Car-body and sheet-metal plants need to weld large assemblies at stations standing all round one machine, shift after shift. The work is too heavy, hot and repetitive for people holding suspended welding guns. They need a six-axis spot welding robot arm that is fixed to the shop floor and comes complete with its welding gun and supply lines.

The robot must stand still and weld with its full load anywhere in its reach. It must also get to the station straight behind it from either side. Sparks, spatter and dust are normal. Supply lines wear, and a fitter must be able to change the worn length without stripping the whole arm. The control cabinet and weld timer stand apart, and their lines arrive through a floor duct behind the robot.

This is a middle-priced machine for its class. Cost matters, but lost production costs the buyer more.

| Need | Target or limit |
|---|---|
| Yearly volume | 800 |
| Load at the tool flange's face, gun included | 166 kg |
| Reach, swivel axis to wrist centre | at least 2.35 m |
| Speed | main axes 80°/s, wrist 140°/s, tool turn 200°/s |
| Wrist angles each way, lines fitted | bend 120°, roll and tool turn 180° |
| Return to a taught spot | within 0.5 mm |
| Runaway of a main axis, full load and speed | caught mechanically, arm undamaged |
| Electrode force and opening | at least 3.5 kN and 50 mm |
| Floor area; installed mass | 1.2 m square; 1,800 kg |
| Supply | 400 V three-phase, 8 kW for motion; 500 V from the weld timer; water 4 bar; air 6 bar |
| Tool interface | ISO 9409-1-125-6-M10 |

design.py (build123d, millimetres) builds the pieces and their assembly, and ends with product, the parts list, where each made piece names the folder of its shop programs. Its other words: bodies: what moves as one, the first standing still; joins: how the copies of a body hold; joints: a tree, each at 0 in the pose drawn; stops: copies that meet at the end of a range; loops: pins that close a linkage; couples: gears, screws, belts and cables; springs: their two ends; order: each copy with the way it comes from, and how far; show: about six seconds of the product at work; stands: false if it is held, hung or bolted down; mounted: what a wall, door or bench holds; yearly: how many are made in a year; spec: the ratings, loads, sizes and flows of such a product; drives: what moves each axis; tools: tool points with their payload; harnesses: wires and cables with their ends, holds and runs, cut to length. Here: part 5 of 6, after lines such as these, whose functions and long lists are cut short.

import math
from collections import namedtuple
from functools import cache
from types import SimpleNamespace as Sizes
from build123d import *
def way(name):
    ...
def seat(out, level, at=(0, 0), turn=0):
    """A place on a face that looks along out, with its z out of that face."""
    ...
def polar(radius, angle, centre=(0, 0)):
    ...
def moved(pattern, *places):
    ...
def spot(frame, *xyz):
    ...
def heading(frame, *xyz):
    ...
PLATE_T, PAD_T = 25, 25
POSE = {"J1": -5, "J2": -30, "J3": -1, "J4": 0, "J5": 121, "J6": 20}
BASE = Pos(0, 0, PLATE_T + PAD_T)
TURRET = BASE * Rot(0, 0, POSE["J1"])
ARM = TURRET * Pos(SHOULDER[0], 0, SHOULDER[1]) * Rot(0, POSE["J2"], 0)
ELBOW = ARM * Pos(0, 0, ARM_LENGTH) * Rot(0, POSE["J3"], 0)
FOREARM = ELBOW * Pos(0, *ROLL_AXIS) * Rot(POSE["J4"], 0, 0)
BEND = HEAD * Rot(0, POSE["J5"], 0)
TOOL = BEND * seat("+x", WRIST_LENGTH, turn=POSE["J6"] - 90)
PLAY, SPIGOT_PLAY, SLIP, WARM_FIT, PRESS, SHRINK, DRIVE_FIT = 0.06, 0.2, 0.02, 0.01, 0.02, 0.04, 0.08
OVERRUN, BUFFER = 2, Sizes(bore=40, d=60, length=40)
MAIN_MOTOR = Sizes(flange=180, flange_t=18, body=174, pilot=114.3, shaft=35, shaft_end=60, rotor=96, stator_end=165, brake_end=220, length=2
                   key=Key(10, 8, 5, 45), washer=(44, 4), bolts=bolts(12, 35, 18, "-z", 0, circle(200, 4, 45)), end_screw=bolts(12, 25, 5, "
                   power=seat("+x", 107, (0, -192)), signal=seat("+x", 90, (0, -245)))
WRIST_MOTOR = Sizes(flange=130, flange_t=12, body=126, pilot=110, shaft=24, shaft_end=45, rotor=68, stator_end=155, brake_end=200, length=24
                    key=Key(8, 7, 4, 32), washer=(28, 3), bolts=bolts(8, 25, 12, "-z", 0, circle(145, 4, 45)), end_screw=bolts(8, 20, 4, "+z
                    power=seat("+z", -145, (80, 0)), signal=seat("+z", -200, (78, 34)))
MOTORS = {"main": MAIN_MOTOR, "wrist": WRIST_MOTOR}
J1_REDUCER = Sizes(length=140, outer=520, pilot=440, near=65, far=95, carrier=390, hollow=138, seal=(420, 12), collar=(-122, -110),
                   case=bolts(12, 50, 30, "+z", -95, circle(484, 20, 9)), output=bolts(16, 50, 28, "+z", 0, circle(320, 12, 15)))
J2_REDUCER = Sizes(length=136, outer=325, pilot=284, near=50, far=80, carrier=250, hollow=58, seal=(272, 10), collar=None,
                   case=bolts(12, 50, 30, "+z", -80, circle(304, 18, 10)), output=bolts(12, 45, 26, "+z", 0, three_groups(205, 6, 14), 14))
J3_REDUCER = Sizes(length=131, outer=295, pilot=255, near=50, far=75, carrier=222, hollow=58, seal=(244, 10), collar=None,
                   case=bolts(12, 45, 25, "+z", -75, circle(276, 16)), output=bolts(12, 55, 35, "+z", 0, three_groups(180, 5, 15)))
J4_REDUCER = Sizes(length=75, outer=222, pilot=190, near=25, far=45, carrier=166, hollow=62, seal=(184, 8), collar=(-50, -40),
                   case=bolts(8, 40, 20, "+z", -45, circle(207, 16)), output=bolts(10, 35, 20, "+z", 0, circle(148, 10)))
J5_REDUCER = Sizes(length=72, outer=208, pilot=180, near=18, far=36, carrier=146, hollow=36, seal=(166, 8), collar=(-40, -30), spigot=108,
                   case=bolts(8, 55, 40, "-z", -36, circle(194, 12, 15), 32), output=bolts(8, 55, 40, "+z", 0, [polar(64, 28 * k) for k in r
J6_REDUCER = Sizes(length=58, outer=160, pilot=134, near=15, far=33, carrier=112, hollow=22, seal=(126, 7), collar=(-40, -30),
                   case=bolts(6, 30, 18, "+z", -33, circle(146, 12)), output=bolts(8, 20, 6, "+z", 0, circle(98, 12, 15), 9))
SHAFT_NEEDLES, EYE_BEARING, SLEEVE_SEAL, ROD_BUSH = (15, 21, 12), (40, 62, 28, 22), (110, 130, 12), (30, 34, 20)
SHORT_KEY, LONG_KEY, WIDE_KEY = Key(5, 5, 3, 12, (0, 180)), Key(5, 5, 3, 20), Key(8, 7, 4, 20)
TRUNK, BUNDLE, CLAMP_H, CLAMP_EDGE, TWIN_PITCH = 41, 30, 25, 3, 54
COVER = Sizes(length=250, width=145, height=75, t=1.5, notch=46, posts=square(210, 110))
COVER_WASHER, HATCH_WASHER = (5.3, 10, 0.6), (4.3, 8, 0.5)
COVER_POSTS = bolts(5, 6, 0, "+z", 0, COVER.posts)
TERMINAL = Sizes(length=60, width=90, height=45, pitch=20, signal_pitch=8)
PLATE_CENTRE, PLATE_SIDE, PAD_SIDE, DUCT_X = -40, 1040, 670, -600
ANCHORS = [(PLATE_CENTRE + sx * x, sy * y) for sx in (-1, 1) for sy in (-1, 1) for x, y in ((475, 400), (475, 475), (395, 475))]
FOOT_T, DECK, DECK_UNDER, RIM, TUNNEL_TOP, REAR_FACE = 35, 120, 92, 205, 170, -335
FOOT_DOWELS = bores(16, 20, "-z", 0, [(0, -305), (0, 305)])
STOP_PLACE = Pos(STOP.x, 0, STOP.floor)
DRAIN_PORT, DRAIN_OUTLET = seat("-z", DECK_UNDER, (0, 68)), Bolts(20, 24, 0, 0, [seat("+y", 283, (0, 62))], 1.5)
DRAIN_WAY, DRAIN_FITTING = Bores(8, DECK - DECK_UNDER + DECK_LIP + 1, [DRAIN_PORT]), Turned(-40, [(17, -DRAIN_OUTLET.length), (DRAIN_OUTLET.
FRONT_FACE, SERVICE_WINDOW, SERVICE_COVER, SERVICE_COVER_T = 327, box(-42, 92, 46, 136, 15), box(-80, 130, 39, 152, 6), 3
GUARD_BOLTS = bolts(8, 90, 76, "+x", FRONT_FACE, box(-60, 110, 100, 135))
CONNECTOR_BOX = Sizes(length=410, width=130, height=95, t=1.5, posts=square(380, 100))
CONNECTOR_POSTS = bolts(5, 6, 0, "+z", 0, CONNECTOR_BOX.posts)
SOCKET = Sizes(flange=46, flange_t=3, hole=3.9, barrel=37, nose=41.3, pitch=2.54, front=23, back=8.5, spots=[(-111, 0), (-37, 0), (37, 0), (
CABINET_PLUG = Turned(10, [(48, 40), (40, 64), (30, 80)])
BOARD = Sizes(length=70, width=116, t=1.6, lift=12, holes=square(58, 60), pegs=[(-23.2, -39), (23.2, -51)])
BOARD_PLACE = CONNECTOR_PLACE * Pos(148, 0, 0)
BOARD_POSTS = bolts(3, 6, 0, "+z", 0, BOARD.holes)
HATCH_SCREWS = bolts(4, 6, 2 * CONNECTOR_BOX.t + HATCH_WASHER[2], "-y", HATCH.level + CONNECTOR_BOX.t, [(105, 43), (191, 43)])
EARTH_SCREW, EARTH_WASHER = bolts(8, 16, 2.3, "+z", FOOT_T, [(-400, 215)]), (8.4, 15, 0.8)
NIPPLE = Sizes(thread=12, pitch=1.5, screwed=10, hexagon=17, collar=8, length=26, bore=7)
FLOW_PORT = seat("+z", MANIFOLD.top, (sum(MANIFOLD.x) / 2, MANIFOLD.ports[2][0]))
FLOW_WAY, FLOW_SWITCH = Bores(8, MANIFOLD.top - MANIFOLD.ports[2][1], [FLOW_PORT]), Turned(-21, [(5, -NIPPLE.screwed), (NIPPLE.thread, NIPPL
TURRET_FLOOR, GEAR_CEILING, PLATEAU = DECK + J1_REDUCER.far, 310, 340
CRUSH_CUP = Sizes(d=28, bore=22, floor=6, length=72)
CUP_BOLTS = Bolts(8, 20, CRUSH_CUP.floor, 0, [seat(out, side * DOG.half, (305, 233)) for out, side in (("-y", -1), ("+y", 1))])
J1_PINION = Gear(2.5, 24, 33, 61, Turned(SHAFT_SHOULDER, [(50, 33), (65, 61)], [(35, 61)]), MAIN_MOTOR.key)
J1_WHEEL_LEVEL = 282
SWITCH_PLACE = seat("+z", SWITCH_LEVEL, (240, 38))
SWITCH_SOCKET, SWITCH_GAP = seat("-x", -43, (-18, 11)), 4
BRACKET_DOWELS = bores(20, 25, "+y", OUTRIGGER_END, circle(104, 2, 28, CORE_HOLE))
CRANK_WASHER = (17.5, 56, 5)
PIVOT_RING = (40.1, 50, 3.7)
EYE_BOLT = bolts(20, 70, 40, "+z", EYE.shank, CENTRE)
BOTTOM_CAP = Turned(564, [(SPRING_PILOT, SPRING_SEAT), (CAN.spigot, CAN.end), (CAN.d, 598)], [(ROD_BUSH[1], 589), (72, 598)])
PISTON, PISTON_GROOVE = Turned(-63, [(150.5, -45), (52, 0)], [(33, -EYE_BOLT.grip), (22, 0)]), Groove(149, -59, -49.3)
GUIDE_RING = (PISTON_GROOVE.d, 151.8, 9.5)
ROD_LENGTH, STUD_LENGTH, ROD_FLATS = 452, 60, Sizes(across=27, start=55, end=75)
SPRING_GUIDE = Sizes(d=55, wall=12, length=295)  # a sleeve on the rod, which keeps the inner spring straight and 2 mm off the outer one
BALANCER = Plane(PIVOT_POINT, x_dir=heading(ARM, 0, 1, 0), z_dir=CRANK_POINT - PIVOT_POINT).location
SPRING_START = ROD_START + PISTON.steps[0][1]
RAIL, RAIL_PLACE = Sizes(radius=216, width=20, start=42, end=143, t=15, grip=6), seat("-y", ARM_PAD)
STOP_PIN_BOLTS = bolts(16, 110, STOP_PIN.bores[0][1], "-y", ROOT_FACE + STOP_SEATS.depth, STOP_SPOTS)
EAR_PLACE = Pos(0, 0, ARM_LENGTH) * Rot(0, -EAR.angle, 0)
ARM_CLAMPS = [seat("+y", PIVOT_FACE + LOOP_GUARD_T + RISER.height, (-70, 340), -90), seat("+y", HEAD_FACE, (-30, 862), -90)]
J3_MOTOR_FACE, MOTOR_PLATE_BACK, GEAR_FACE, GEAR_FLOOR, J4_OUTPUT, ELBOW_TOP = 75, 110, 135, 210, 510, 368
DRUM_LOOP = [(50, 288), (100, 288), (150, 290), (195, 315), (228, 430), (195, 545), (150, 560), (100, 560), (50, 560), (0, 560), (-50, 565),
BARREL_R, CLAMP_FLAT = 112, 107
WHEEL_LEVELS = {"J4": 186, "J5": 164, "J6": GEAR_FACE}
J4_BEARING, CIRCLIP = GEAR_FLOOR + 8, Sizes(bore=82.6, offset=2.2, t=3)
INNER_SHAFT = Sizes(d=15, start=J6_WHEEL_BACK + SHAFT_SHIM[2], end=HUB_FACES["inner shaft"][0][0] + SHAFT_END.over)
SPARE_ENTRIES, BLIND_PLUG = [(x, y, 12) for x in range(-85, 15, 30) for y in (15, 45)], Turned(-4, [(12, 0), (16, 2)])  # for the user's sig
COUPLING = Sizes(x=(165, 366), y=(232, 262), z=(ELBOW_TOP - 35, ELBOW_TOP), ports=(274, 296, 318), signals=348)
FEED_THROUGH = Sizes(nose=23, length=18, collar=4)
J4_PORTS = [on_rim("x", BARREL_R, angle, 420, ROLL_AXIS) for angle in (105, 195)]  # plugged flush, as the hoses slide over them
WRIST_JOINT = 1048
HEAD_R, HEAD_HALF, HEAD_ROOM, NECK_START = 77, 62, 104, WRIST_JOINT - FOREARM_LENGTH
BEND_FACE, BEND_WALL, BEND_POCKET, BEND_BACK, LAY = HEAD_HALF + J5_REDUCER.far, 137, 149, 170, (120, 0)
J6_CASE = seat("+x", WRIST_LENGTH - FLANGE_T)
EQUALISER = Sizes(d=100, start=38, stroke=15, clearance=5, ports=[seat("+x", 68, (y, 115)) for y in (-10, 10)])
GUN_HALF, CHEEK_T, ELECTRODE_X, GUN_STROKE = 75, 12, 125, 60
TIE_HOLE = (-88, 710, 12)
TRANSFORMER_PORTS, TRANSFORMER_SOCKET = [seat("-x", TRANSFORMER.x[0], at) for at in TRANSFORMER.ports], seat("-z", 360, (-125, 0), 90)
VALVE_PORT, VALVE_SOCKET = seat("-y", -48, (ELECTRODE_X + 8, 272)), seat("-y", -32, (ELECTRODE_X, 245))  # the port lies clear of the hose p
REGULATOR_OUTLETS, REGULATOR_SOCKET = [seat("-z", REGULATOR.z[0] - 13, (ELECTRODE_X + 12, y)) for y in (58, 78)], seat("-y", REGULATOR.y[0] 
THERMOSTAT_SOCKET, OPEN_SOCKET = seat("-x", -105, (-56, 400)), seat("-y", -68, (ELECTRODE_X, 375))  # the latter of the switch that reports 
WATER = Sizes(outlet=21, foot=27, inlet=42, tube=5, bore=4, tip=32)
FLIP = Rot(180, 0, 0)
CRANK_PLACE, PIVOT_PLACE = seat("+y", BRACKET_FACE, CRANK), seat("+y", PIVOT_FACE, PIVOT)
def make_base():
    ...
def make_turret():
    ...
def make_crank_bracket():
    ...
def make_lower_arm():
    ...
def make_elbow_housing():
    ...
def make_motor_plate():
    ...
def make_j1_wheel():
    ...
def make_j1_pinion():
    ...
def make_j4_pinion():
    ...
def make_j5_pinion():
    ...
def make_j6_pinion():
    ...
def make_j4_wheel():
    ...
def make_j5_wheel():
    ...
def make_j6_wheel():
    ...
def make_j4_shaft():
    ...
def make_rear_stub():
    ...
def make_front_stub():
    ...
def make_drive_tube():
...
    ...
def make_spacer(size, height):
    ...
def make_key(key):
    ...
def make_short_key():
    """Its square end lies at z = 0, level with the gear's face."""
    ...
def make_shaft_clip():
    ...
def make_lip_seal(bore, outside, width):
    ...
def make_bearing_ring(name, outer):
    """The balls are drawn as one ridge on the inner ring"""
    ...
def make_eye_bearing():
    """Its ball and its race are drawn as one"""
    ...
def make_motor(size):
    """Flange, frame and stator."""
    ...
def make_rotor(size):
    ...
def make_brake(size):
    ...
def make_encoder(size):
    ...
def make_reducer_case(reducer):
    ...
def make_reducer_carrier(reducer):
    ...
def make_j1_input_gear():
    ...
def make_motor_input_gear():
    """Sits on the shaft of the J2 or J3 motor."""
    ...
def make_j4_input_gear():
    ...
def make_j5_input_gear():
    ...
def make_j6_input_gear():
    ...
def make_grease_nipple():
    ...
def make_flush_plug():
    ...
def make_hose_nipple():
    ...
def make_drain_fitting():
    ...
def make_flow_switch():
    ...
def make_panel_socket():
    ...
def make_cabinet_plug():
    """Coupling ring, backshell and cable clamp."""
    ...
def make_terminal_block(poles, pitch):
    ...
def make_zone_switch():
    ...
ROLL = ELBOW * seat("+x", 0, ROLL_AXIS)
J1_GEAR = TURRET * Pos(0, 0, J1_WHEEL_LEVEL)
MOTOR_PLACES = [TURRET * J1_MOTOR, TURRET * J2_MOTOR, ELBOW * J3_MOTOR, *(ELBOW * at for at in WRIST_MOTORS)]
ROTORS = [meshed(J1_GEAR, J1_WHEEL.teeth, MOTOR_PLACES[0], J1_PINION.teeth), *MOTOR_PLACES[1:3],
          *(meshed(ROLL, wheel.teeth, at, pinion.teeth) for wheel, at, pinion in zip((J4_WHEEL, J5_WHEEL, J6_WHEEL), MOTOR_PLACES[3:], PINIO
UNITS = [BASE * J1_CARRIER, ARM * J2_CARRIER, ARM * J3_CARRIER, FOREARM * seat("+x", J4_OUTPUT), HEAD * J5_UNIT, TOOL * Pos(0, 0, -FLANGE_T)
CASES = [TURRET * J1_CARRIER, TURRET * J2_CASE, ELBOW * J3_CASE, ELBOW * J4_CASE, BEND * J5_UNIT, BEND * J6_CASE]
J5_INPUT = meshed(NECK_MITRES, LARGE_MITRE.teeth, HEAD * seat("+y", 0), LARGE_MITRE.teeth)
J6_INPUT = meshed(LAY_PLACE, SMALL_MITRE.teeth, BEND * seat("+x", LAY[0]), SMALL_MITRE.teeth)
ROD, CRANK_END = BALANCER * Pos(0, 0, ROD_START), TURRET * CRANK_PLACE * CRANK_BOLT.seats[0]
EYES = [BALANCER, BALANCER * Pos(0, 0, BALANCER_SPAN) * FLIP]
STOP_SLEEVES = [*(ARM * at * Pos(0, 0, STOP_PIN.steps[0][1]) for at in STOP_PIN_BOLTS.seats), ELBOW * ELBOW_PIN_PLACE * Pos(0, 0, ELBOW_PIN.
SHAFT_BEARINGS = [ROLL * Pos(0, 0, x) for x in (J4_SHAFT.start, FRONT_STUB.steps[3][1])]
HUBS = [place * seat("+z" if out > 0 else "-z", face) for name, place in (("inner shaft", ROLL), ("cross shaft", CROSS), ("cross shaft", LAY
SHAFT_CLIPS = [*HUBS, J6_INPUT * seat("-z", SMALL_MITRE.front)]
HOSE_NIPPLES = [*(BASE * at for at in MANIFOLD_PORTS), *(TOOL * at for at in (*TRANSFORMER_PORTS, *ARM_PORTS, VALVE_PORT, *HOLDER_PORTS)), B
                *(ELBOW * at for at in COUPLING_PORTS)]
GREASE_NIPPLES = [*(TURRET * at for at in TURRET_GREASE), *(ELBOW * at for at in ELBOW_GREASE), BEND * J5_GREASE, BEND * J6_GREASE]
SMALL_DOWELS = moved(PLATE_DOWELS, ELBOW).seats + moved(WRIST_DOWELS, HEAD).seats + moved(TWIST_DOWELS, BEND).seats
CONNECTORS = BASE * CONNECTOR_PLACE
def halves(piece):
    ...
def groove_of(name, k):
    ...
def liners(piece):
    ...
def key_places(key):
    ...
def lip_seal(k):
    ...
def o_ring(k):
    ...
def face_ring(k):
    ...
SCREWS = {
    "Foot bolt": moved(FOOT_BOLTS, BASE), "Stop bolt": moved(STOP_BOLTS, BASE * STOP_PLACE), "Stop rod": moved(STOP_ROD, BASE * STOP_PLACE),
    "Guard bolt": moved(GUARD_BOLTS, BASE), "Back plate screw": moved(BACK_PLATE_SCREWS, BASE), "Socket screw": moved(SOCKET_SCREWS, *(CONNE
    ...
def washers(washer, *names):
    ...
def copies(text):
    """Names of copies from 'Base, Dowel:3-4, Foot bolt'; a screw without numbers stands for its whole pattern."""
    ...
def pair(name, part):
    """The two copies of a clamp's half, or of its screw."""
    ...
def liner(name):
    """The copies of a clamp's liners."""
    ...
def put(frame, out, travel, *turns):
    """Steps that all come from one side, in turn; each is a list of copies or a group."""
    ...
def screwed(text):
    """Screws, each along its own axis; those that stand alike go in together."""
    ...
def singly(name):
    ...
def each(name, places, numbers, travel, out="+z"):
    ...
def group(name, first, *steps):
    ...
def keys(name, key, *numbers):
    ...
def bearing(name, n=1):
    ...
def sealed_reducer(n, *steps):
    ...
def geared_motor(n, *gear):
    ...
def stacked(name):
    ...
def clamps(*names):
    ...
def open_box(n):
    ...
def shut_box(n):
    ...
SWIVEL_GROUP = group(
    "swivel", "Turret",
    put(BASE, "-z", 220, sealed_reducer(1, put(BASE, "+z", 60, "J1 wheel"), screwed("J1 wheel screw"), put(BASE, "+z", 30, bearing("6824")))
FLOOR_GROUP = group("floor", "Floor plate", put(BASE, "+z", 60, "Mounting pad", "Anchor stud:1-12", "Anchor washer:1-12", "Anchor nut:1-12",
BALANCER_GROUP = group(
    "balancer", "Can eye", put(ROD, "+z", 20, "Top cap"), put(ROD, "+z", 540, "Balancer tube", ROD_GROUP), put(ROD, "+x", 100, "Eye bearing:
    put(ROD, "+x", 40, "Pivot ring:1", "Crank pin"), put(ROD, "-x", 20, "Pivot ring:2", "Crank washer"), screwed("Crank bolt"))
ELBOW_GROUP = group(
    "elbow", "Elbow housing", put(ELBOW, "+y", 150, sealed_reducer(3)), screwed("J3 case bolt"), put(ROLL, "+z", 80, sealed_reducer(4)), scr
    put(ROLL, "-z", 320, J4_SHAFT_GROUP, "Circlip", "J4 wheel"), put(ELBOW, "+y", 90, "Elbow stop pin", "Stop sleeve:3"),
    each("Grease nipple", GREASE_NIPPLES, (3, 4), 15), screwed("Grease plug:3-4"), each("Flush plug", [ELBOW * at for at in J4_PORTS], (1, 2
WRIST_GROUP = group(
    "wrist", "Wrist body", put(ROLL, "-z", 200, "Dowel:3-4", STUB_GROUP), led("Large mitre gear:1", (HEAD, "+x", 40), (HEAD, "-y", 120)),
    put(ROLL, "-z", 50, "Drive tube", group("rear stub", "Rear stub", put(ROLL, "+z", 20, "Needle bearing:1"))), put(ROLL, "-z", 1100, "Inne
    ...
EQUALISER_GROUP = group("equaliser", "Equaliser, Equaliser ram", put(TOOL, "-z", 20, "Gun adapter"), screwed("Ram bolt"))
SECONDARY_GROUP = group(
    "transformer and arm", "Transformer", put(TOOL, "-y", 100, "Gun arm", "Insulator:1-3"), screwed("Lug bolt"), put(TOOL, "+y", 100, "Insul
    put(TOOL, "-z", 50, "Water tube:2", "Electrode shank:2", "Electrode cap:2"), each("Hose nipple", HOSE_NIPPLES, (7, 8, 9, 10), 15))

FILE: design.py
CYLINDER_GROUP = group(
    "gun cylinder", "Gun cylinder, Gun piston", put(TOOL, "+z", 90, "Cylinder saddle"), screwed("Cylinder bolt"), put(TOOL, "+z", 50, "Rod nut", "Electrode holder", "Water tube:1", "Electrode shank:1", "Electrode cap:1"),
    put(TOOL, "-z", 20, "Gun valve"), screwed("Valve screw"), put(TOOL, "+y", 20, "Regulator"), screwed("Regulator screw"), each("Hose nipple", HOSE_NIPPLES, (11, 12, 13), 15))
ORDER = group(
    "robot", "Base", screwed("Rib screw"), put(BASE, "+z", 260, "Cable sleeve", SWIVEL_GROUP), screwed("J1 output bolt"), put(BASE, "+z", 30, "Sleeve seal"), put(BASE, "+z", 260, "Sleeve liner"),
    put(BASE, "+z", 100, "Stop housing"), screwed("Stop bolt"), put(BASE, "+z", 100, "Stop slider"), screwed("Stop rod"),
    each("Crush cup", SCREWS["Cup bolt"].seats, (1, 2), 20), screwed("Cup bolt"), each("Stop buffer", SCREWS["Cup bolt"].seats, (1, 2), 20),
    put(BASE, "-x", 30, "Back plate"), screwed("Back plate screw"), put(BASE, "-x", 110, "Board spacer:1-4", "Battery board"), screwed("Board screw"),
    put(BASE, "-x", 20, "Connector box gasket", "Connector box spacer:1-4"), put(BASE, "+z", 30, "Service bracket", "Manifold", "Earth lock washer"), screwed("Service screw, Manifold bolt, Earth screw"),
    each("Hose nipple", HOSE_NIPPLES, (*range(1, 7), 14), 15), put(BASE, "+z", 30, "Flow switch"), put(BASE, "+y", 45, "Drain fitting"),
    open_box(1), each("Grease nipple", GREASE_NIPPLES, (1, 2), 15), screwed("Grease plug:1-2"),
    geared_motor(1, "J1 pinion", "J1 pinion washer", "J1 pinion screw"),
    put(TURRET, "+y", 400, sealed_reducer(2)), screwed("J2 case bolt"), geared_motor(2, "J2 input gear", "Input screw:1"),
    put(TURRET, "+z", 20, "Cable post", "Lead tray", "Zone switch"), screwed("Post screw, Tray screw, Switch screw"),
    put(ARM, "+y", 300, group("lower arm", "Lower arm", put(ARM, "-y", 60, "Dog rail", "Stop pin:1-2", "Stop sleeve:1-2", "Stop ear"), screwed("Rail screw, Stop pin bolt, Lifting plug, Ear bolt"))),
    screwed("J2 output bolt"), put(ROD, "+z", 1050, BALANCER_GROUP), put(ARM, "+y", 190, "Pivot pin", "Bracket dowel:1-2", "Crank bracket"), screwed("Bracket bolt, Draw bolt, Pin screw"),
    put(ARM, "+y", 30, "Loop plate"), screwed("Loop plate screw"),
    put(ARM, "-y", 400, ELBOW_GROUP), screwed("J3 output bolt"), geared_motor(3, "J3 input gear", "Input screw:2"),
    put(ROLL, "+z", 320, group("hose drum", "Hose drum", put(ROLL, "+z", 20, "Drum band")), "Forearm"), screwed("Drum screw"), singly("J4 output bolt"),
    put(ROLL, "+z", 560, "Drum shell"), screwed("Shell screw"),
    put(ROLL, "+z", 940, WRIST_GROUP), singly("Wrist bolt"), put(ROLL, "-z", 90, bearing("6906")), keys("Wide key", WIDE_KEY, 3), put(ROLL, "-z", 80, "J5 wheel", "Thrust washer:3"),
    keys("Long key", LONG_KEY, 1), put(ROLL, "-z", 45, "J6 wheel", "Shaft shim", "Shaft washer", "Dowel:1-2"), screwed("Shaft screw"),
    put(ROLL, "-z", 15, group("motor plate", "Motor plate", put(ROLL, "+z", 15, bearing("6806")))), screwed("Motor plate bolt"),
    *(geared_motor(n + 3, f"J{n + 3} pinion", f"Pinion washer:{n}", f"Pinion screw:{n}") for n in (1, 2, 3)),
    put(ELBOW, "+z", 200, "Elbow shelf"), put(ELBOW, "-y", 20, "Signal plate"), screwed("Shelf screw, Signal plate screw"), open_box(2), open_box(3),
    put(ELBOW, "+x", 60, group("coupling block", "Coupling block", put(ELBOW, "+y", 55, "Signal coupler"), each("Hose nipple", HOSE_NIPPLES, range(15, 21), 15))), screwed("Coupling screw"),
    put(ELBOW, "+z", 80, "Forearm shield", "Nose shield"), screwed("Shield screw, Nose screw, Collar screw"),
    put(BEND, "-y", 20, group("hose guide", "Guide plate", put(BEND, "-y", 20, "Guide shell:1-2"))), screwed("Guide screw"),
    put(TOOL, "+z", 30, "Tool dowel", EQUALISER_GROUP), screwed("Tool bolt"), put(TOOL, "+z", 30, "Gun yoke"), screwed("Yoke bolt"),
    put(TOOL, "+y", 30, "Gun cheek:2"), screwed("Cheek yoke bolt:4-6"), put(TOOL, "-y", 200, SECONDARY_GROUP), screwed("Cheek transformer bolt:5-8"),
    put(TOOL, "+x", 150, CYLINDER_GROUP), screwed("Cheek saddle bolt:3-4, Holder bolt"), put(TOOL, "-x", 15, "Holder nut:1-2"), put(TOOL, "+x", 20, "Spatter guard", "Spatter washer:1-3"), screwed("Spatter screw"),
    put(TOOL, "-y", 30, "Gun cheek:1"), screwed("Cheek yoke bolt:1-3, Cheek transformer bolt:1-4, Cheek saddle bolt:1-2, Tie bolt"), put(TOOL, "+y", 25, "Tie nut:1-3"),
    # The harnesses are laid here; then each clamp is built round its bundles, from the base to the gun.
    clamps("trunk", "base", "inlet", "feed", "post", "loop"), put(ARM, "-x", 250, "Loop guard", "Clamp riser"),
    clamps("arm root", "arm top", "apron front", "apron rear", "shelf", "case top", "case side"), put(ELBOW, "+z", 80, *stacked("drum"), "Hose hood"), screwed("Hood screw"),
    put(FOREARM, "-y", 160, group("shell clamp", stacked("shell")[0], put(FOREARM, "-z", 30, *stacked("shell")[1:]))), screwed(", ".join(pair("shell", "screw"))),
    clamps("forearm", "collar"), put(BEND, "-y", 20, "Guide post:1-2", "Guide bar"), screwed("Guide bolt"), clamps("gun"),
    put(CONNECTORS, "+z", 110, group("connector box", "Connector box", put(CONNECTORS, "+z", 20, "Panel socket:1-4"), screwed("Socket screw"),
                                     put(CONNECTORS, "-z", 10, "Socket nut:1-16"), put(CONNECTORS, "+y", 5, "Hatch nut:1-2"))),
    put(CONNECTORS, "+z", 20, "Cover lock washer:13-16", "Battery hatch"), put(CONNECTORS, "-y", 20, "Hatch lock washer:1-2"), screwed("Connector box screw, Hatch screw"),
    shut_box(1), shut_box(2), shut_box(3), put(BASE, "+x", 200, "Service cover", "Guard spacer:1-4", "Swivel guard"), screwed("Guard bolt"),
    put(BASE, "-z", 60, FLOOR_GROUP), singly("Foot bolt"), put(CONNECTORS, "+z", 20, "Cabinet plug:1-4"))["steps"]

WELD = [{"move": {"gun": GUN_STROKE - 2, "equaliser": -EQUALISER.clearance}, "seconds": 0.4}, {"move": {"gun": 0, "equaliser": 0}, "seconds": 0.4}]
SHOW = [
    {"move": {"J1": -55, "J2": 45, "J3": 10, "J4": 0, "J5": -55, "J6": -50}, "seconds": 1.4}, *WELD,
    {"move": {"J1": -15, "J2": 60, "J3": -10, "J4": 70, "J5": -145, "J6": 60}, "seconds": 1.4}, *WELD,
    {"move": dict.fromkeys(POSE, 0), "seconds": 1.6},
]

# ---------------------------------------------------------------- Wiring
# Drives, brake outputs, contactors and the two-channel stop circuit stand in the cabinet; it cuts motion and weld power together.
# Each rail has its fuse or breaker there, the weld power a residual-current breaker too. Masked joint faces bond the links and the gun to earth.
# 400 V from drives 1 to 3, 14 A each, and 24 V brake outputs, 1.1 A: panel socket 1, 4 and 0.5 mm2 cores, motors J1 to J3.
# 400 V from drives 4 to 6, 7 A each, and 24 V brake outputs, 0.8 A: panel socket 2, 1.5 and 0.5 mm2 cores, motors J4 to J6.
# 5 V, 0.6 A, and six serial pairs: panel socket 3, battery board (3.6 V back-up), screened cables, encoders.
# 24 V, 2 A: panel socket 4, to the user's lines in the signal box. 24 V, 0.2 A from the safety unit: the same socket, to the zone switch, whose two outputs go to safe inputs.
# 500 V, 1 kHz, 58 A from the weld timer: weld box, elbow box, transformer, in sheathed single cores.
# 24 V, 0.6 A from the timer, by a plug at the elbow: gun valve; the equaliser's regulator, with its 0 to 10 V; thermostat and flow switch, which stop the weld;
# gun-open switch, which lets the robot move on.
# Motor and brake cores lie loose in their sleeves, so that they bear J1's twist; all signals beside them are screened. Encoder screens pass through the board, whose screws earth them.
# Water, 4 bar: manifold, transformer, moving electrode, fixed electrode, manifold. Air, 6 bar: manifold, gun valve, gun cylinder; regulator, equaliser.
def via(frame, *points):
    return [spot(frame, *p) for p in points]


def end(copy, by, place, **more):
    return {"on": copy, "by": by, "at": place.position, "out": heading(place, 0, 0, 1), "row": heading(place, 1, 0, 0), **more}


def hose_end(n):
    return end(f"Hose nipple-{n}", "fitting", HOSE_NIPPLES[n - 1] * Pos(0, 0, NIPPLE.length))


def terminals(n, out):
    block, pitch = (f"Terminal block-{n}", TERMINAL.pitch) if n < 3 else ("Signal terminals-1", TERMINAL.signal_pitch)
    return end(block, "ferrule", TERMINALS[n - 1] * seat(out, way(out).X * TERMINAL.length / 2, (0, CLAMP_H)), pitch=pitch)


def held(names, groove=0):
    """Holds in the clamps named, each closed by its screws; in a twin clamp the motor cables take the first groove, the hoses the last."""
    return {name: {"by": copies(liner(name)[groove] if liner(name) else pair(name, "half")[0])[0], "after": copies(pair(name, "screw")[1])[0], **breakout(groove_of(name, groove), (0, 0, 0), (0, 0, 1))}
            for name in names.split(", ")}


def breakout(frame, at, along):
    return {"at": spot(frame, *at), "along": heading(frame, *along)}


def hose(colour, start, finish, d=12):
    return {"kind": f"{colour} PU hose", "d": d, "from": start, "to": finish}


def cable(kind, start, finish, first_pin, cores, far_pin=1):
    return {"kind": kind, "from": start, "to": finish, "cores": [[net, str(first_pin + k), str(far_pin + k), colour, amps] for k, (net, colour, amps) in enumerate(cores)]}


def motor_wires(n):
    size, socket, amps, brake = (4, "main power", 14, 1.1) if n < 4 else (1.5, "wrist power", 7, 0.8)
    cores = [(f"U{n}", size, "brown", amps), (f"V{n}", size, "black", amps), (f"W{n}", size, "grey", amps), ("PE", size, "green-yellow", 0),
             (f"BRAKE{n}", 0.5, "red", brake), ("BRAKE_0V", 0.5, "blue", brake)]
    return [[net, f"{socket}.{6 * ((n - 1) % 3) + pin}", f"M{n}.{pin}", f"{mm2} mm2 PTFE flex 600 V {colour}", load] for pin, (net, mm2, colour, load) in enumerate(cores, 1)]


def encoder_cable(n):
    cores = [("+5V", "red", 0.1), ("GND", "black", 0.1), (f"SD{n}_P", "blue", 0.02), (f"SD{n}_N", "white", 0.02), ("VBAT", "orange", 0.001), ("GND", "brown", 0.001), SCREEN]
    return cable("6x0.25 screened robot cable", f"board {n}", f"E{n}", 1, cores)


def sleeved(*run):
    return {"via": list(run), "cover": "sleeve"}


def weld_cables(start, finish):
    return [{"kind": "1x25 robot cable", "d": 10.5, "from": start, "to": finish, "cores": [[net, str(pin), str(pin), colour, amps]]} for pin, (net, colour, amps) in enumerate(WELD_CORES, 1)]


def switch_cores(net):
    return [("TIMER_24V", "brown", 0.03), (net, "black", 0.01), ("TIMER_0V", "blue", 0.02)]


def elbow_plug(out, face):
    return end("Signal coupler-1", "M23 12", ELBOW * seat(out, face, (COUPLING.signals, sum(COUPLING.z) / 2)) * Pos(0, 0, FEED_THROUGH.length))


def duct_end(place):
    return {"by": "open", "at": [DUCT_X, place.position.Y, place.position.Z], "out": [1, 0, 0]}


def single_hose(name, colour, start, finish, length, points, d=12):
    return {"name": name, "ends": {"in": start, "out": finish}, "runs": [["in", length, *points, "out"]], "cables": [hose(colour, "in", "out", d)]}


WELD_CORES = [("WELD_U", "black", 58), ("WELD_V", "white", 58), ("PE", "green-yellow", 0)]
VALVE_CORES, SCREEN = [("VALVE", "brown", 0.2), ("TIMER_0V", "blue", 0.2)], ("SCREEN", "grey", 0)
MOTOR_ENDS = {f"{tag}{k + 1}": end(f"{size} {part}-{k % 3 + 1}", plug, at * getattr(MOTORS[size.lower()], socket), keyed=f"insert coded for J{k + 1}")
              for k, (size, at) in enumerate(zip(["Main"] * 3 + ["Wrist"] * 3, MOTOR_PLACES))
              for tag, part, plug, socket in (("M", "brake", "M23 6", "power"), ("E", "encoder", "M17 7", "signal"))}
REGULATOR_CORES = [("TIMER_24V", "brown", 0.25), ("SET_N", "white", 0.01), ("TIMER_0V", "blue", 0.25), ("SET_P", "black", 0.01)]
GUN_SIGNALS = [("2x0.5", "valve", 1, VALVE_CORES), ("3x0.34", "thermostat", 3, switch_cores("TRANSFORMER_OK")), ("3x0.34", "gun open", 6, switch_cores("GUN_OPEN")),
               ("4x0.25", "regulator", 9, REGULATOR_CORES)]  # cable, its end on the gun, its first pin in the elbow's plug, its cores
COLOURS = "white brown green yellow grey pink blue red black violet orange turquoise".split()
USER_CORES = [("+24V", "red", 2), ("0V", "blue", 2), *((f"IO{k}", colour, 0.5) for k, colour in enumerate(COLOURS[:6], 1))]
ZONE_CORES = [("SAFE_24V", "brown", 0.2), ("ZONE_A", "white", 0.05), ("SAFE_0V", "blue", 0.1), ("ZONE_B", "black", 0.05)]
WIRING_STEP = "Tie nut-3"
MOTOR_HARNESS = {
    "name": "Motors", "after": WIRING_STEP,
    "ends": {
        **{name: end("Connector box-1", f"M40 {pins}", CONNECTORS * SOCKETS[k] * seat("-z", -SOCKET.back), drawn=f"Panel socket-{k + 1}", keyed=f"coding {k + 1}", mm2=mm2, fitted_in_place=True)
           for k, (name, pins, mm2) in enumerate([("main power", 18, 4), ("wrist power", 18, 1.5), ("encoders", 18, 0.5), ("signals", 12, 1)])},
        **{f"board {n}": {"board": "Battery board-1", "ref": f"J{n}", "keyed": "numbered sleeve"} for n in range(1, 8)}, **MOTOR_ENDS,
        "switch": end("Zone switch-1", "M12 4", TURRET * SWITCH_PLACE * SWITCH_SOCKET), "user": terminals(3, "+x"),
    },
    "holds": {**held("trunk, post, loop, arm root, arm top, apron rear, case top, case side"), "box": breakout(BASE, (-290, 0, 80), (1, 0, 0)),
              "shoulder": breakout(TURRET, (-70, -190, 672), (1, -0.1, 0)), "wrist motors": breakout(ELBOW, (160, 175, 465), (0.3, -1, -0.45))},
    "runs": [
        ["main power", 190, "box"], ["wrist power", 150, "box"], ["signals", 190, "box"], {"via": ["encoders", 160, "board 7"], "cover": "twisted"},
        *([f"board {n}", length, *via(BASE, (-400, 110, 75 + 8 * n), (-350, 45, 75 + 4 * n)), "box"] for n, length in enumerate((230, 255, 235, 260, 335, 275), 1)),
        {"via": ["box", 87, "trunk"], "cover": "ties"},
        {"via": ["trunk", 1015, *via(BASE, (-110, -10, 45), (-30, -18, 85), (-8, -22, 200), (-3, -22, 350), (40, -15, 500), (-10, 5, 640)), "post"], "cover": "sleeve"},
        sleeved("post", 335, *via(TURRET, (-230, -5, 675), (-295, -75, 590)), "M1"), ["post", 285, *via(TURRET, (-220, -15, 690), (-262, -85, 635)), "E1"],
        {"via": ["post", 400, *via(TURRET, (-215, 0, 700), (-240, -85, 705), (-175, -170, 685)), "shoulder"], "cover": "sleeve"},
        sleeved("shoulder", 225, "M2"), ["shoulder", 290, *via(TURRET, (30, -250, 670), (95, -322, 670)), "E2"], ["shoulder", 390, *via(TURRET, (30, -165, 705), (70, -50, 815)), "switch"],
        {"via": ["post", 695, *via(TURRET, (-270, 40, 660), (-350, 170, 585), (-310, 345, 555)), "loop"], "cover": "sleeve"},
        {"via": ["loop", 915, *via(TURRET, (30, 400, 490), (190, 400, 590), (205, 400, 770)), "arm root"], "cover": "sleeve"},
        {"via": ["arm root", 525, "arm top"], "cover": "sleeve"}, {"via": ["arm top", 490, *via(ELBOW, (-15, 375, 0)), "apron rear"], "cover": "sleeve"},
        {"via": ["apron rear", 370, *via(ELBOW, (40, 335, 400), (105, 275, 480)), "wrist motors"], "cover": "sleeve"}, {"via": ["wrist motors", 220, "case top"], "cover": "sleeve"},
        sleeved("wrist motors", 225, *via(ELBOW, (155, 100, 415), (95, 73, 378)), "M6"), ["wrist motors", 315, *via(ELBOW, (150, 80, 415), (70, 39, 376)), "E6"],
        sleeved("case top", 210, *via(ELBOW, (150, -95, 395), (80, -80, 378)), "M4"), ["case top", 295, *via(ELBOW, (150, -110, 400), (40, -108, 376)), "E4"],
        {"via": ["case top", 310, *via(ELBOW, (178, -135, 392), (177, -182, 330)), "case side"], "cover": "sleeve"},
        sleeved("case side", 205, *via(ELBOW, (150, -170, 160), (80, -156, 155)), "M5"), ["case side", 300, *via(ELBOW, (150, -168, 135), (40, -153, 122)), "E5"],
        sleeved("case side", 285, *via(ELBOW, (205, -150, 110), (228, -125, 40)), "M3"), ["case side", 270, *via(ELBOW, (190, -175, 110), (195, -172, 35)), "E3"],
        ["case side", 505, *via(ELBOW, (176, -160, 85), (185, -90, 55), (194, 10, 55), (196, 42, 5)), "user"],
    ],
    "wires": [[net, f"encoders.{pin}", f"board 7.{pin}", f"0.34 mm2 {colour}", amps] for pin, (net, colour, amps) in enumerate(
        [("+5V", "red", 0.6), ("GND", "black", 0.6), *((f"SD{n}_{side}", colour, 0.02) for n in range(1, 7) for side, colour in (("P", "blue"), ("N", "white"))),
         ("VBAT", "orange", 0.001), ("GND", "brown", 0.001), SCREEN, SCREEN], 1)] + [wire for n in range(1, 7) for wire in motor_wires(n)],
    "cables": [
        *map(encoder_cable, range(1, 7)), cable("4x0.5 screened robot cable", "signals", "switch", 1, ZONE_CORES),
        *(cable("4x0.5 screened robot cable", "signals", "user", 5 + k, USER_CORES[k:k + 4], 1 + k) for k in (0, 4)),
    ],
}
LOWER_PACKAGE = {
    "name": "Lower package", "after": WIRING_STEP,
    "ends": {
        "air": hose_end(4), "water": hose_end(5), "drain": hose_end(6), "elbow air": hose_end(15), "elbow water": hose_end(16), "elbow drain": hose_end(17),
        "weld": terminals(1, "+x"), "elbow in": terminals(2, "-x"), "timer": {"by": "open", "at": [-680, -305, 10], "out": [1, 0, 0]}, "signals": elbow_plug("+y", COUPLING.y[1]),
    },
    "holds": {**held("inlet, base, post, loop, arm root, arm top, apron front, shelf", -1),
              "merge": breakout(BASE, (125, -335, 112), (1, 0.3, 0))},
    "runs": [
        ["air", 166, "inlet"], ["water", 161, "inlet"], ["drain", 168, "inlet"], {"via": ["inlet", 346, *via(BASE, (0, -316, 110)), "merge"], "cover": "ties"},
        ["weld", 215, *via(BOXES[0], (125, 0, CLAMP_H)), "merge"], {"via": ["timer", 550, *via(BASE, (-540, -305, 40), (-440, -305, 132), (-330, -305, 135)), "inlet"], "cover": "sleeve"},
        {"via": ["merge", 450, *via(BASE, (225, -280, 108), (278, -165, 100), (276, -80, 72)), "base"], "cover": "green sleeve"},
        {"via": ["base", 1000, *via(BASE, (110, 10, 45), (30, 18, 85), (8, 22, 200), (3, 22, 350), (40, 35, 500), (-10, 60, 640)), "post"], "cover": "grey sleeve"},
        {"via": ["post", 590, *via(TURRET, (-245, 90, 655), (-300, 190, 560), (-280, 345, 505)), "loop"], "cover": "clear sleeve"},
        {"via": ["loop", 1020, *via(TURRET, (30, 410, 435), (235, 410, 560), (255, 410, 790)), "arm root"], "cover": "grey sleeve"},
        {"via": ["arm root", 525, "arm top"], "cover": "grey sleeve"}, {"via": ["arm top", 516, *via(ELBOW, (35, 385, 20)), "apron front"], "cover": "sleeve"},
        ["apron front", 290, *via(ELBOW, (250, 395, 315), (320, 405, 342)), "signals"],
        *(["apron front", length, *via(ELBOW, (x - 40, 350, 330)), f"elbow {name}"] for name, length, x in zip(("air", "water", "drain"), (185, 205, 230), COUPLING.ports)),
        {"via": ["apron front", 345, *via(ELBOW, (238, 325, 365), (225, 268, 408)), "shelf"], "cover": "green sleeve"},
        ["shelf", 410, *via(BOXES[1], (115, 27, CLAMP_H), (20, 54, 35), (-60, 56, 40), (-100, 15, 32), (-65, -22, CLAMP_H)), "elbow in"],
    ],
    "cables": [hose("white", "air", "elbow air"), hose("red", "water", "elbow water"), hose("green", "drain", "elbow drain"), *weld_cables("weld", "elbow in"),
               cable("12x0.25 robot cable", "timer", "signals", 1, [(net, colour, amps) for (net, _, amps), colour in zip((core for *_, cores in GUN_SIGNALS for core in cores), COLOURS)])],
}
UPPER_PACKAGE = {
    "name": "Upper package", "after": WIRING_STEP,
    "ends": {
        "air": hose_end(18), "water": hose_end(19), "drain": hose_end(20), "gun water": hose_end(7), "gun drain": hose_end(9), "gun air": hose_end(11),
        "elbow out": terminals(2, "+x"), "signals": elbow_plug("-y", COUPLING.y[0]),
        "transformer": end("Transformer-1", "heavy-duty 3", TOOL * TRANSFORMER_SOCKET, amps=100, fitted_in_place=True), "valve": end("Gun valve-1", "M12 2", TOOL * VALVE_SOCKET),
        "thermostat": end("Transformer-1", "M8 3", TOOL * THERMOSTAT_SOCKET, exit=heading(TOOL, 0, 0, -1), keyed="numbered sleeve"),
        "gun open": end("Gun cylinder-1", "M8 3", TOOL * OPEN_SOCKET, keyed="numbered sleeve"), "regulator": end("Regulator-1", "M12 4", TOOL * REGULATOR_SOCKET),
    },
    "holds": {**held("shelf, drum, shell, forearm, collar, gun"), "fork": breakout(ELBOW, (288, 55, 357), (0, 1, 0)),
              "cheek": {"tie": "Gun cheek-1", **breakout(TOOL, (-113, -84, 505), (0, 0, 1))}},
    "runs": [
        ["air", 153, "fork"], ["water", 152, "fork"], ["drain", 156, "fork"], ["signals", 120, "fork"], ["elbow out", 125, "shelf"],
        {"via": ["shelf", 300, *via(ELBOW, (200, 195, 385), (262, 165, 352)), "fork"], "cover": "green sleeve"}, {"via": ["fork", 55, "drum"], "cover": "clear sleeve"},
        {"via": ["drum", 1670, *(spot(ROLL, *polar(BARREL_R + 20, 90 + angle), x) for angle, x in DRUM_LOOP), "shell"], "cover": "sleeve"},
        {"via": ["shell", 325, *via(FOREARM, (590, -90, -105), (675, -110, -35)), "forearm"], "cover": "green sleeve"}, {"via": ["forearm", 190, "collar"], "cover": "green sleeve"},
        {"via": ["collar", 1890, *via(BEND, (60, -150, -65), (95, -150, -5), (125, -150, 80), (190, -140, 190), (300, -150, 190), (340, -180, 70)), *via(TOOL, (120, -130, 80), (230, -60, 110), (240, -70, 200), (130, -112, 225)), "gun"], "cover": "sleeve"},
        {"via": ["gun", 260, *via(TOOL, (-95, -110, 215), (-130, -60, 215)), "transformer"], "cover": "sleeve"},
        ["gun", 260, *via(TOOL, (-100, -105, 250), (-128, -70, 300)), "thermostat"], ["gun", 400, *via(TOOL, (-92, -138, 270), (-40, -138, 350), (85, -135, 375)), "gun open"],
        ["gun", 380, *via(TOOL, (-140, -110, 265), (-185, -70, 370)), "gun water"], ["gun", 350, *via(TOOL, (-110, -108, 290)), "cheek"],
        ["cheek", 610, *via(TOOL, (-125, -95, 680), (-80, -105, 830), (50, -115, 885)), "gun drain"],
        ["gun", 410, *via(TOOL, (-88, -128, 265), (-40, -150, 310), (55, -165, 290), (125, -125, 272)), "gun air"], ["gun", 330, *via(TOOL, (-72, -135, 255), (-30, -135, 292), (90, -112, 262)), "valve"],
        ["gun", 455, *via(TOOL, (-80, -142, 260), (-30, -145, 305), (85, -125, 280), (122, -75, 222)), "regulator"],
    ],
    "cables": [hose("white", "air", "gun air"), hose("red", "water", "gun water"), hose("green", "drain", "gun drain"), *weld_cables("elbow out", "transformer"),
               *(cable(f"{kind} robot cable", "signals", finish, pin, cores) for kind, finish, pin, cores in GUN_SIGNALS)],
}
WELD_FEED = {
    "name": "Weld feed", "after": WIRING_STEP,
    "ends": {"duct": {"by": "open", "at": [-540, -560, 45], "out": [1, 0, 0]}, "weld": terminals(1, "-x")},
    "holds": held("feed"),
    "runs": [{"via": ["duct", 430, [-420, -545, 70], [-375, -440, 130], "feed"], "cover": "grey conduit 26"}, ["feed", 109, "weld"]],
    "cables": weld_cables("duct", "weld"),
}
FLOW_LEAD = {
    "name": "Flow switch lead",
    "ends": {"timer": {"by": "open", "at": [-680, -325, 10], "out": [1, 0, 0]},
             "flow": end("Flow switch-1", "M12 3", BASE * FLOW_PORT * Pos(0, 0, FLOW_SWITCH.steps[-1][1]) * Rot(0, 0, 90), exit=heading(BASE, -1, 0, 0))},
    "runs": [["timer", 375, "flow"]], "cables": [cable("3x0.34 robot cable", "timer", "flow", 1, switch_cores("WATER_OK"))],
}
EARTH_LEAD = {
    "name": "Earth lead",
    "ends": {"cabinet": {"by": "open", "at": [-600, 330, 10], "out": [1, 0, 0]},
             "base": {"on": "Earth screw-1", "by": "ring M8", "at": spot(BASE * EARTH_SCREW.seats[0], 0, 0, EARTH_WASHER[2]), "out": heading(BASE, -1, 0, 0), "row": [0, 0, 1]}},
    "runs": [["cabinet", 255, "base"]], "wires": [["PE", "cabinet.1", "base.1", "16 mm2 flex green-yellow"]],
}
ARM_HOSE = {  # it goes round the back of the C, so that the throat stays free for the work
    "name": "Arm hose", "ends": {"in": hose_end(12), "out": hose_end(10)},
    "holds": {"spine": {"tie": "Gun cheek-2", **breakout(TOOL, (-113, 84, TIE_HOLE[1]), (0, 0, 1))}},
    "runs": [["in", 680, *via(TOOL, (90, -125, 675), (-20, -135, 655), (-130, -120, 620), (-175, -30, 605), (-150, 60, 635)), "spine", 430, *via(TOOL, (-80, 100, 870), (50, 115, 892)), "out"]],
    "cables": [hose("red", "in", "out")],
}
SHORT_HOSES = [
    single_hose("Holder hose", "red", hose_end(8), hose_end(13), 570, via(TOOL, (-170, 60, 470), (-140, 130, 570), (0, 140, 660), (105, 120, 670))),
    *(single_hose(f"Equaliser hose {k + 1}", "white", end("Regulator-1", "fitting", TOOL * outlet), end("Equaliser-1", "fitting", TOOL * port), length, via(TOOL, *points), 6)
      for k, (outlet, port, (length, *points)) in enumerate(zip(REGULATOR_OUTLETS, EQUALISER.ports, [(175, (135, 20, 120)), (170, (135, 45, 118))]))),
    single_hose("J1 drain hose", "white", hose_end(14), end("Drain fitting-1", "fitting", BASE * DRAIN_OUTLET.seats[0] * seat("-z", DRAIN_FITTING.start)), 220, via(BASE, (0, 115, 16))),
]

# The cabinet's cables and the plant's hoses, as far as the floor duct
SUPPLY_LINES = [
    *({"name": f"Cabinet cable {n}", "runs": [["plug", 83, "duct"]], "cables": [{"kind": "ready-made screened cable", "d": d, "from": "duct", "to": "plug", "amps": amps}],
       "ends": {"plug": end(f"Panel socket-{n}", "M40 18", place, drawn=f"Cabinet plug-{n}", keyed=f"coding {n}"), "duct": duct_end(place)}}
      for n, (place, d, amps) in enumerate(zip((CONNECTORS * at * Pos(0, 0, CABINET_PLUG.steps[-1][1]) for at in SOCKETS), (24, 20, 14, 14), (14, 7, 0.6, 2)), 1)),
    *(single_hose(f"Supply hose {n}", colour, duct_end(HOSE_NIPPLES[n - 1]), hose_end(n), 134, ()) for n, colour in enumerate(("white", "red", "green"), 1)),
]
# Through the manifold, the electrode holder and the gun arm, from nipple to nipple
WATERWAYS = [{"of": "water", "bar": 4, "bore": WATER.bore, **{mouth: spot(HOSE_NIPPLES[n - 1], 0, 0, NIPPLE.length - 2) for mouth, n in zip(("in", "out"), ends)}} for ends in ((2, 5), (13, 12), (10, 9))]

if __name__ == "__main__":
    assembly = Compound(children=[
        Pos() * make_floor_plate(),  # Floor plate-1
        BASE * make_mounting_pad(),  # Mounting pad-1
        *[Pos(*at, 55) * make_stud(20, 55) for at in ANCHORS],  # Anchor stud
        *[Pos(*at, PLATE_T) * make_ring(21, 37, 3) for at in ANCHORS],  # Anchor washer
        *[Pos(*at, PLATE_T + 3) * make_nut(20, 30, 18) for at in ANCHORS],  # Anchor nut
        BASE * make_base(),  # Base-1
        *[BASE * at * Pos(0, 0, -18) * make_pin(16, 40) for at in FOOT_DOWELS.seats],  # Foot dowel
        BASE * make_cable_sleeve(),  # Cable sleeve-1
        BASE * make_sleeve_liner(),  # Sleeve liner-1
        BASE * STOP_PLACE * make_stop_housing(),  # Stop housing-1
        BASE * STOP_PLACE * make_stop_slider(),  # Stop slider-1
        *[TURRET * at * make_crush_cup() for at in CUP_BOLTS.seats],  # Crush cup
        *[TURRET * at * Pos(0, 0, CRUSH_CUP.length) * make_stop_buffer() for at in CUP_BOLTS.seats],  # Stop buffer
        BASE * make_swivel_guard(),  # Swivel guard-1
        BASE * make_service_cover(),  # Service cover-1
        *[BASE * at * Pos(0, 0, SERVICE_COVER_T) * make_guard_spacer() for at in GUARD_BOLTS.seats],  # Guard spacer
        BASE * make_back_plate(),  # Back plate-1
        CONNECTORS * make_connector_box(),  # Connector box-1
        CONNECTORS * make_battery_hatch(),  # Battery hatch-1
        *[CONNECTORS * at * FLIP * make_clinch_nut() for at in HATCH_SCREWS.seats],  # Hatch nut
        *[CONNECTORS * at * make_spacer(5, CONNECTOR_BOX.height) for at in CONNECTOR_POSTS.seats],  # Connector box spacer
        *[CONNECTORS * at * make_panel_socket() for at in SOCKETS],  # Panel socket
        *[at * FLIP * make_nut(3, 5.5, 2.4) for at in SCREWS["Socket screw"].seats],  # Socket nut
        *[CONNECTORS * at * make_cabinet_plug() for at in SOCKETS],  # Cabinet plug
        *[BASE * BOARD_PLACE * at * make_spacer(3, BOARD.lift) for at in BOARD_POSTS.seats],  # Board spacer
        BASE * BOARD_PLACE * Pos(0, 0, BOARD.lift) * make_battery_board(),  # Battery board-1
        BASE * make_service_bracket(),  # Service bracket-1
        BASE * make_manifold(),  # Manifold-1
        BASE * FLOW_PORT * make_flow_switch(),  # Flow switch-1
        BASE * DRAIN_OUTLET.seats[0] * make_drain_fitting(),  # Drain fitting-1
        BASE * EARTH_SCREW.seats[0] * make_ring(*EARTH_WASHER),  # Earth lock washer-1
        *[at * make_hose_nipple() for at in HOSE_NIPPLES],  # Hose nipple
        BOXES[0] * make_weld_box_cover(),  # Weld box cover-1
        BOXES[1] * make_box_cover(),  # Box cover-1
        BOXES[2] * make_signal_box_cover(),  # Signal box cover-1
        *[BOXES[2] * Pos(x, y, COVER.height + COVER.t) * make_blind_plug() for x, y, _ in SPARE_ENTRIES],  # Blind plug
        *[at * make_grommet("weld") for at in (BOXES[0] * Rot(0, 0, 180), BOXES[0])],  # Grommet
        BOXES[1] * make_grommet("elbow"),  # Elbow grommet-1
        BOXES[2] * make_grommet("signal"),  # Signal grommet-1
        *[at * make_gasket(COVER.length, COVER.width) for at in BOXES],  # Box gasket
        CONNECTORS * make_gasket(CONNECTOR_BOX.length, CONNECTOR_BOX.width),  # Connector box gasket-1
        *washers(COVER_WASHER, "Cover screw", "Connector box screw"),  # Cover lock washer
        *washers(HATCH_WASHER, "Hatch screw"),  # Hatch lock washer
        *[at * make_spacer(5, COVER.height) for at in moved(COVER_POSTS, *BOXES).seats],  # Cover spacer
        *[at * make_terminal_block(3, TERMINAL.pitch) for at in TERMINALS[:2]],  # Terminal block
        TERMINALS[2] * make_terminal_block(8, TERMINAL.signal_pitch),  # Signal terminals-1
        *[at * make_trunk_clamp_half() for at in halves("Trunk clamp half")],  # Trunk clamp half
        *[at * make_clamp_half() for at in halves("Clamp half")],  # Clamp half
        *[at * make_post_clamp_half() for at in halves("Post clamp half")],  # Post clamp half
        *[at * make_twin_clamp_half() for at in halves("Twin clamp half")],  # Twin clamp half
        *liners("Clamp liner"),  # Clamp liner
        *liners("Twin clamp liner"),  # Twin clamp liner
        *liners("Trunk liner"),  # Trunk liner
        *liners("Post liner"),  # Post liner
        *liners("Shelf liner"),  # Shelf liner
        *liners("Arm liner"),  # Arm liner
        *liners("Apron liner"),  # Apron liner
        *liners("Case liner"),  # Case liner
        *liners("Branch liner"),  # Branch liner

        *[at * make_motor("main") for at in MOTOR_PLACES[:3]],  # Main motor
        *[at * make_rotor("main") for at in ROTORS[:3]],  # Main rotor
        *[at * make_brake("main") for at in MOTOR_PLACES[:3]],  # Main brake
        *[at * make_encoder("main") for at in MOTOR_PLACES[:3]],  # Main encoder
        *[at * make_motor("wrist") for at in MOTOR_PLACES[3:]],  # Wrist motor
        *[at * make_rotor("wrist") for at in ROTORS[3:]],  # Wrist rotor
        *[at * make_brake("wrist") for at in MOTOR_PLACES[3:]],  # Wrist brake
        *[at * make_encoder("wrist") for at in MOTOR_PLACES[3:]],  # Wrist encoder
        *[at * make_grease_nipple() for at in GREASE_NIPPLES],  # Grease nipple
        *[ELBOW * at * make_flush_plug() for at in J4_PORTS],  # Flush plug
        CASES[0] * make_reducer_case(J1_REDUCER),  # J1 reducer case-1
        UNITS[0] * make_reducer_carrier(J1_REDUCER),  # J1 reducer carrier-1
        lip_seal(0),  # J1 oil seal-1
        o_ring(0),  # J1 O-ring-1
        face_ring(0),  # J1 face O-ring-1
        CASES[1] * make_reducer_case(J2_REDUCER),  # J2 reducer case-1
        UNITS[1] * make_reducer_carrier(J2_REDUCER),  # J2 reducer carrier-1
        lip_seal(1),  # J2 oil seal-1
        o_ring(1),  # J2 O-ring-1
        face_ring(1),  # J2 face O-ring-1
        CASES[2] * make_reducer_case(J3_REDUCER),  # J3 reducer case-1
        UNITS[2] * make_reducer_carrier(J3_REDUCER),  # J3 reducer carrier-1
        lip_seal(2),  # J3 oil seal-1
        o_ring(2),  # J3 O-ring-1
        face_ring(2),  # J3 face O-ring-1
        CASES[3] * make_reducer_case(J4_REDUCER),  # J4 reducer case-1
        UNITS[3] * make_reducer_carrier(J4_REDUCER),  # J4 reducer carrier-1
        lip_seal(3),  # J4 oil seal-1
        o_ring(3),  # J4 O-ring-1
        CASES[4] * make_reducer_case(J5_REDUCER),  # J5 reducer case-1
        UNITS[4] * make_reducer_carrier(J5_REDUCER),  # J5 reducer carrier-1
        lip_seal(4),  # J5 oil seal-1
        o_ring(4),  # J5 O-ring-1
        CASES[5] * make_reducer_case(J6_REDUCER),  # J6 reducer case-1
        UNITS[5] * make_reducer_carrier(J6_REDUCER),  # J6 reducer carrier-1
        lip_seal(5),  # J6 oil seal-1
        o_ring(5),  # J6 O-ring-1
        face_ring(5),  # J6 face O-ring-1
        J1_GEAR * seat("-z", DECK - J1_WHEEL_LEVEL) * make_j1_input_gear(),  # J1 input gear-1
        ROTORS[1] * make_motor_input_gear(),  # J2 input gear-1
        ROTORS[2] * make_motor_input_gear(),  # J3 input gear-1
        ROLL * Pos(0, 0, J4_OUTPUT) * make_j4_input_gear(),  # J4 input gear-1
        J5_INPUT * seat("-z", HEAD_HALF) * make_j5_input_gear(),  # J5 input gear-1
        J6_INPUT * Pos(0, 0, J6_CASE.position.X - LAY[0]) * make_j6_input_gear(),  # J6 input gear-1

        TURRET * make_turret(),  # Turret-1
        J1_GEAR * make_j1_wheel(),  # J1 wheel-1
        ROTORS[0] * make_j1_pinion(),  # J1 pinion-1
        ROTORS[0] * Pos(0, 0, J1_PINION.end) * make_ring(13.5, *MAIN_MOTOR.washer),  # J1 pinion washer-1
        TURRET * Pos(0, 0, GEAR_CEILING) * make_bearing_ring("6824", False),  # Bearing 6824 inner-1
        TURRET * Pos(0, 0, GEAR_CEILING) * make_bearing_ring("6824", True),  # Bearing 6824 outer-1
        TURRET * Pos(0, 0, PLATEAU - SLEEVE_SEAL[2]) * make_lip_seal(*SLEEVE_SEAL),  # Sleeve seal-1
        TURRET * make_cable_post(),  # Cable post-1
        TURRET * make_lead_tray(),  # Lead tray-1
        TURRET * SWITCH_PLACE * make_zone_switch(),  # Zone switch-1
        TURRET * make_crank_bracket(),  # Crank bracket-1
        *[TURRET * at * Pos(0, 0, -BRACKET_DOWELS.depth) * make_pin(BRACKET_DOWELS.d, 2 * BRACKET_DOWELS.depth) for at in BRACKET_DOWELS.seats],  # Bracket dowel
        TURRET * CRANK_PLACE * make_crank_pin(),  # Crank pin-1
        CRANK_END * make_ring(*CRANK_WASHER),  # Crank washer-1
        TURRET * make_loop_plate(),  # Loop plate-1

        ARM * make_lower_arm(),  # Lower arm-1
        ARM * PIVOT_PLACE * make_pivot_pin(),  # Pivot pin-1
        ARM * RAIL_PLACE * make_dog_rail(),  # Dog rail-1
        *[ARM * at * make_stop_pin() for at in STOP_PIN_BOLTS.seats],  # Stop pin
        *[at * make_ring(BUFFER.bore + PLAY, BUFFER.d, BUFFER.length) for at in STOP_SLEEVES],  # Stop sleeve
        ARM * EAR_PLACE * make_stop_ear(),  # Stop ear-1
        ARM * make_loop_guard(),  # Loop guard-1
        ARM * ARM_CLAMPS[0] * make_clamp_riser(),  # Clamp riser-1
        EYES[0] * make_can_eye(),  # Can eye-1
        EYES[1] * make_balancer_eye(),  # Balancer eye-1
        *[at * seat("+x", 0) * make_eye_bearing() for at in EYES],  # Eye bearing
        *[BALANCER * seat(out, side * EYE_BEARING[2] / 2) * make_ring(*PIVOT_RING) for out, side in (("+x", 1), ("-x", -1))],  # Pivot ring
        BALANCER * make_top_cap(),  # Top cap-1
        BALANCER * make_balancer_tube(),  # Balancer tube-1
        BALANCER * make_bottom_cap(),  # Bottom cap-1
        BALANCER * Pos(0, 0, BOTTOM_CAP.start + 1) * make_ring(ROD_BUSH[0] + PLAY, *ROD_BUSH[1:]),  # Rod bush-1
        BALANCER * Pos(0, 0, SPRING_START) * make_outer_spring(),  # Outer spring-1
        BALANCER * Pos(0, 0, SPRING_START) * make_inner_spring(),  # Inner spring-1
        BALANCER * Pos(0, 0, BOTTOM_CAP.start - SPRING_GUIDE.length) * make_spring_guide(),  # Spring guide-1
        ROD * make_piston(),  # Piston-1
        ROD * Pos(0, 0, PISTON_GROOVE.start + 0.1) * make_ring(*GUIDE_RING),  # Guide ring-1
        ROD * make_balancer_rod(),  # Balancer rod-1
        ROD * Pos(0, 0, ROD_LENGTH + STUD_LENGTH / 2) * make_stud(EYE_BOLT.size, STUD_LENGTH),  # Rod stud-1

        ELBOW * make_elbow_housing(),  # Elbow housing-1
        ELBOW * make_motor_plate(),  # Motor plate-1
        *[at * Pos(0, 0, -10) * make_pin(8, 20) for at in SMALL_DOWELS],  # Dowel
        ROTORS[3] * make_j4_pinion(),  # J4 pinion-1
        ROTORS[4] * make_j5_pinion(),  # J5 pinion-1
        ROTORS[5] * make_j6_pinion(),  # J6 pinion-1
        *[at * Pos(0, 0, WRIST_MOTOR.shaft_end + 1) * make_ring(9, *WRIST_MOTOR.washer) for at in ROTORS[3:]],  # Pinion washer
        ROLL * Pos(0, 0, WHEEL_LEVELS["J4"]) * make_j4_wheel(),  # J4 wheel-1
        ROLL * Pos(0, 0, WHEEL_LEVELS["J5"]) * make_j5_wheel(),  # J5 wheel-1
        ROLL * Pos(0, 0, WHEEL_LEVELS["J6"]) * make_j6_wheel(),  # J6 wheel-1
        ROLL * make_j4_shaft(),  # J4 shaft-1
        ROLL * make_rear_stub(),  # Rear stub-1
        ROLL * make_drive_tube(),  # Drive tube-1
        ROLL * make_front_stub(),  # Front stub-1
        ROLL * make_inner_shaft(),  # Inner shaft-1
        *[at * make_key(WIDE_KEY) for at in key_places(WIDE_KEY)],  # Wide key
        *[at * make_key(LONG_KEY) for at in key_places(LONG_KEY)],  # Long key
        *[at * Rot(0, 0, turn) * Pos(INNER_SHAFT.d / 2 - SHORT_KEY.depth, 0, 0) * make_short_key() for at in HUBS for turn in SHORT_KEY.turns],  # Short key
        *[at * Rot(0, 0, 90) * make_shaft_clip() for at in SHAFT_CLIPS],  # Shaft circlip
        ROLL * Pos(0, 0, J4_BEARING) * make_bearing_ring("6913", False),  # Bearing 6913 inner-1
        ROLL * Pos(0, 0, J4_BEARING) * make_bearing_ring("6913", True),  # Bearing 6913 outer-1
        *[at * make_bearing_ring("6906", False) for at in SHAFT_BEARINGS],  # Bearing 6906 inner
        *[at * make_bearing_ring("6906", True) for at in SHAFT_BEARINGS],  # Bearing 6906 outer
        ROLL * Pos(0, 0, WRIST_JOINT) * make_bearing_ring("6807", False),  # Bearing 6807 inner-1
        ROLL * Pos(0, 0, WRIST_JOINT) * make_bearing_ring("6807", True),  # Bearing 6807 outer-1
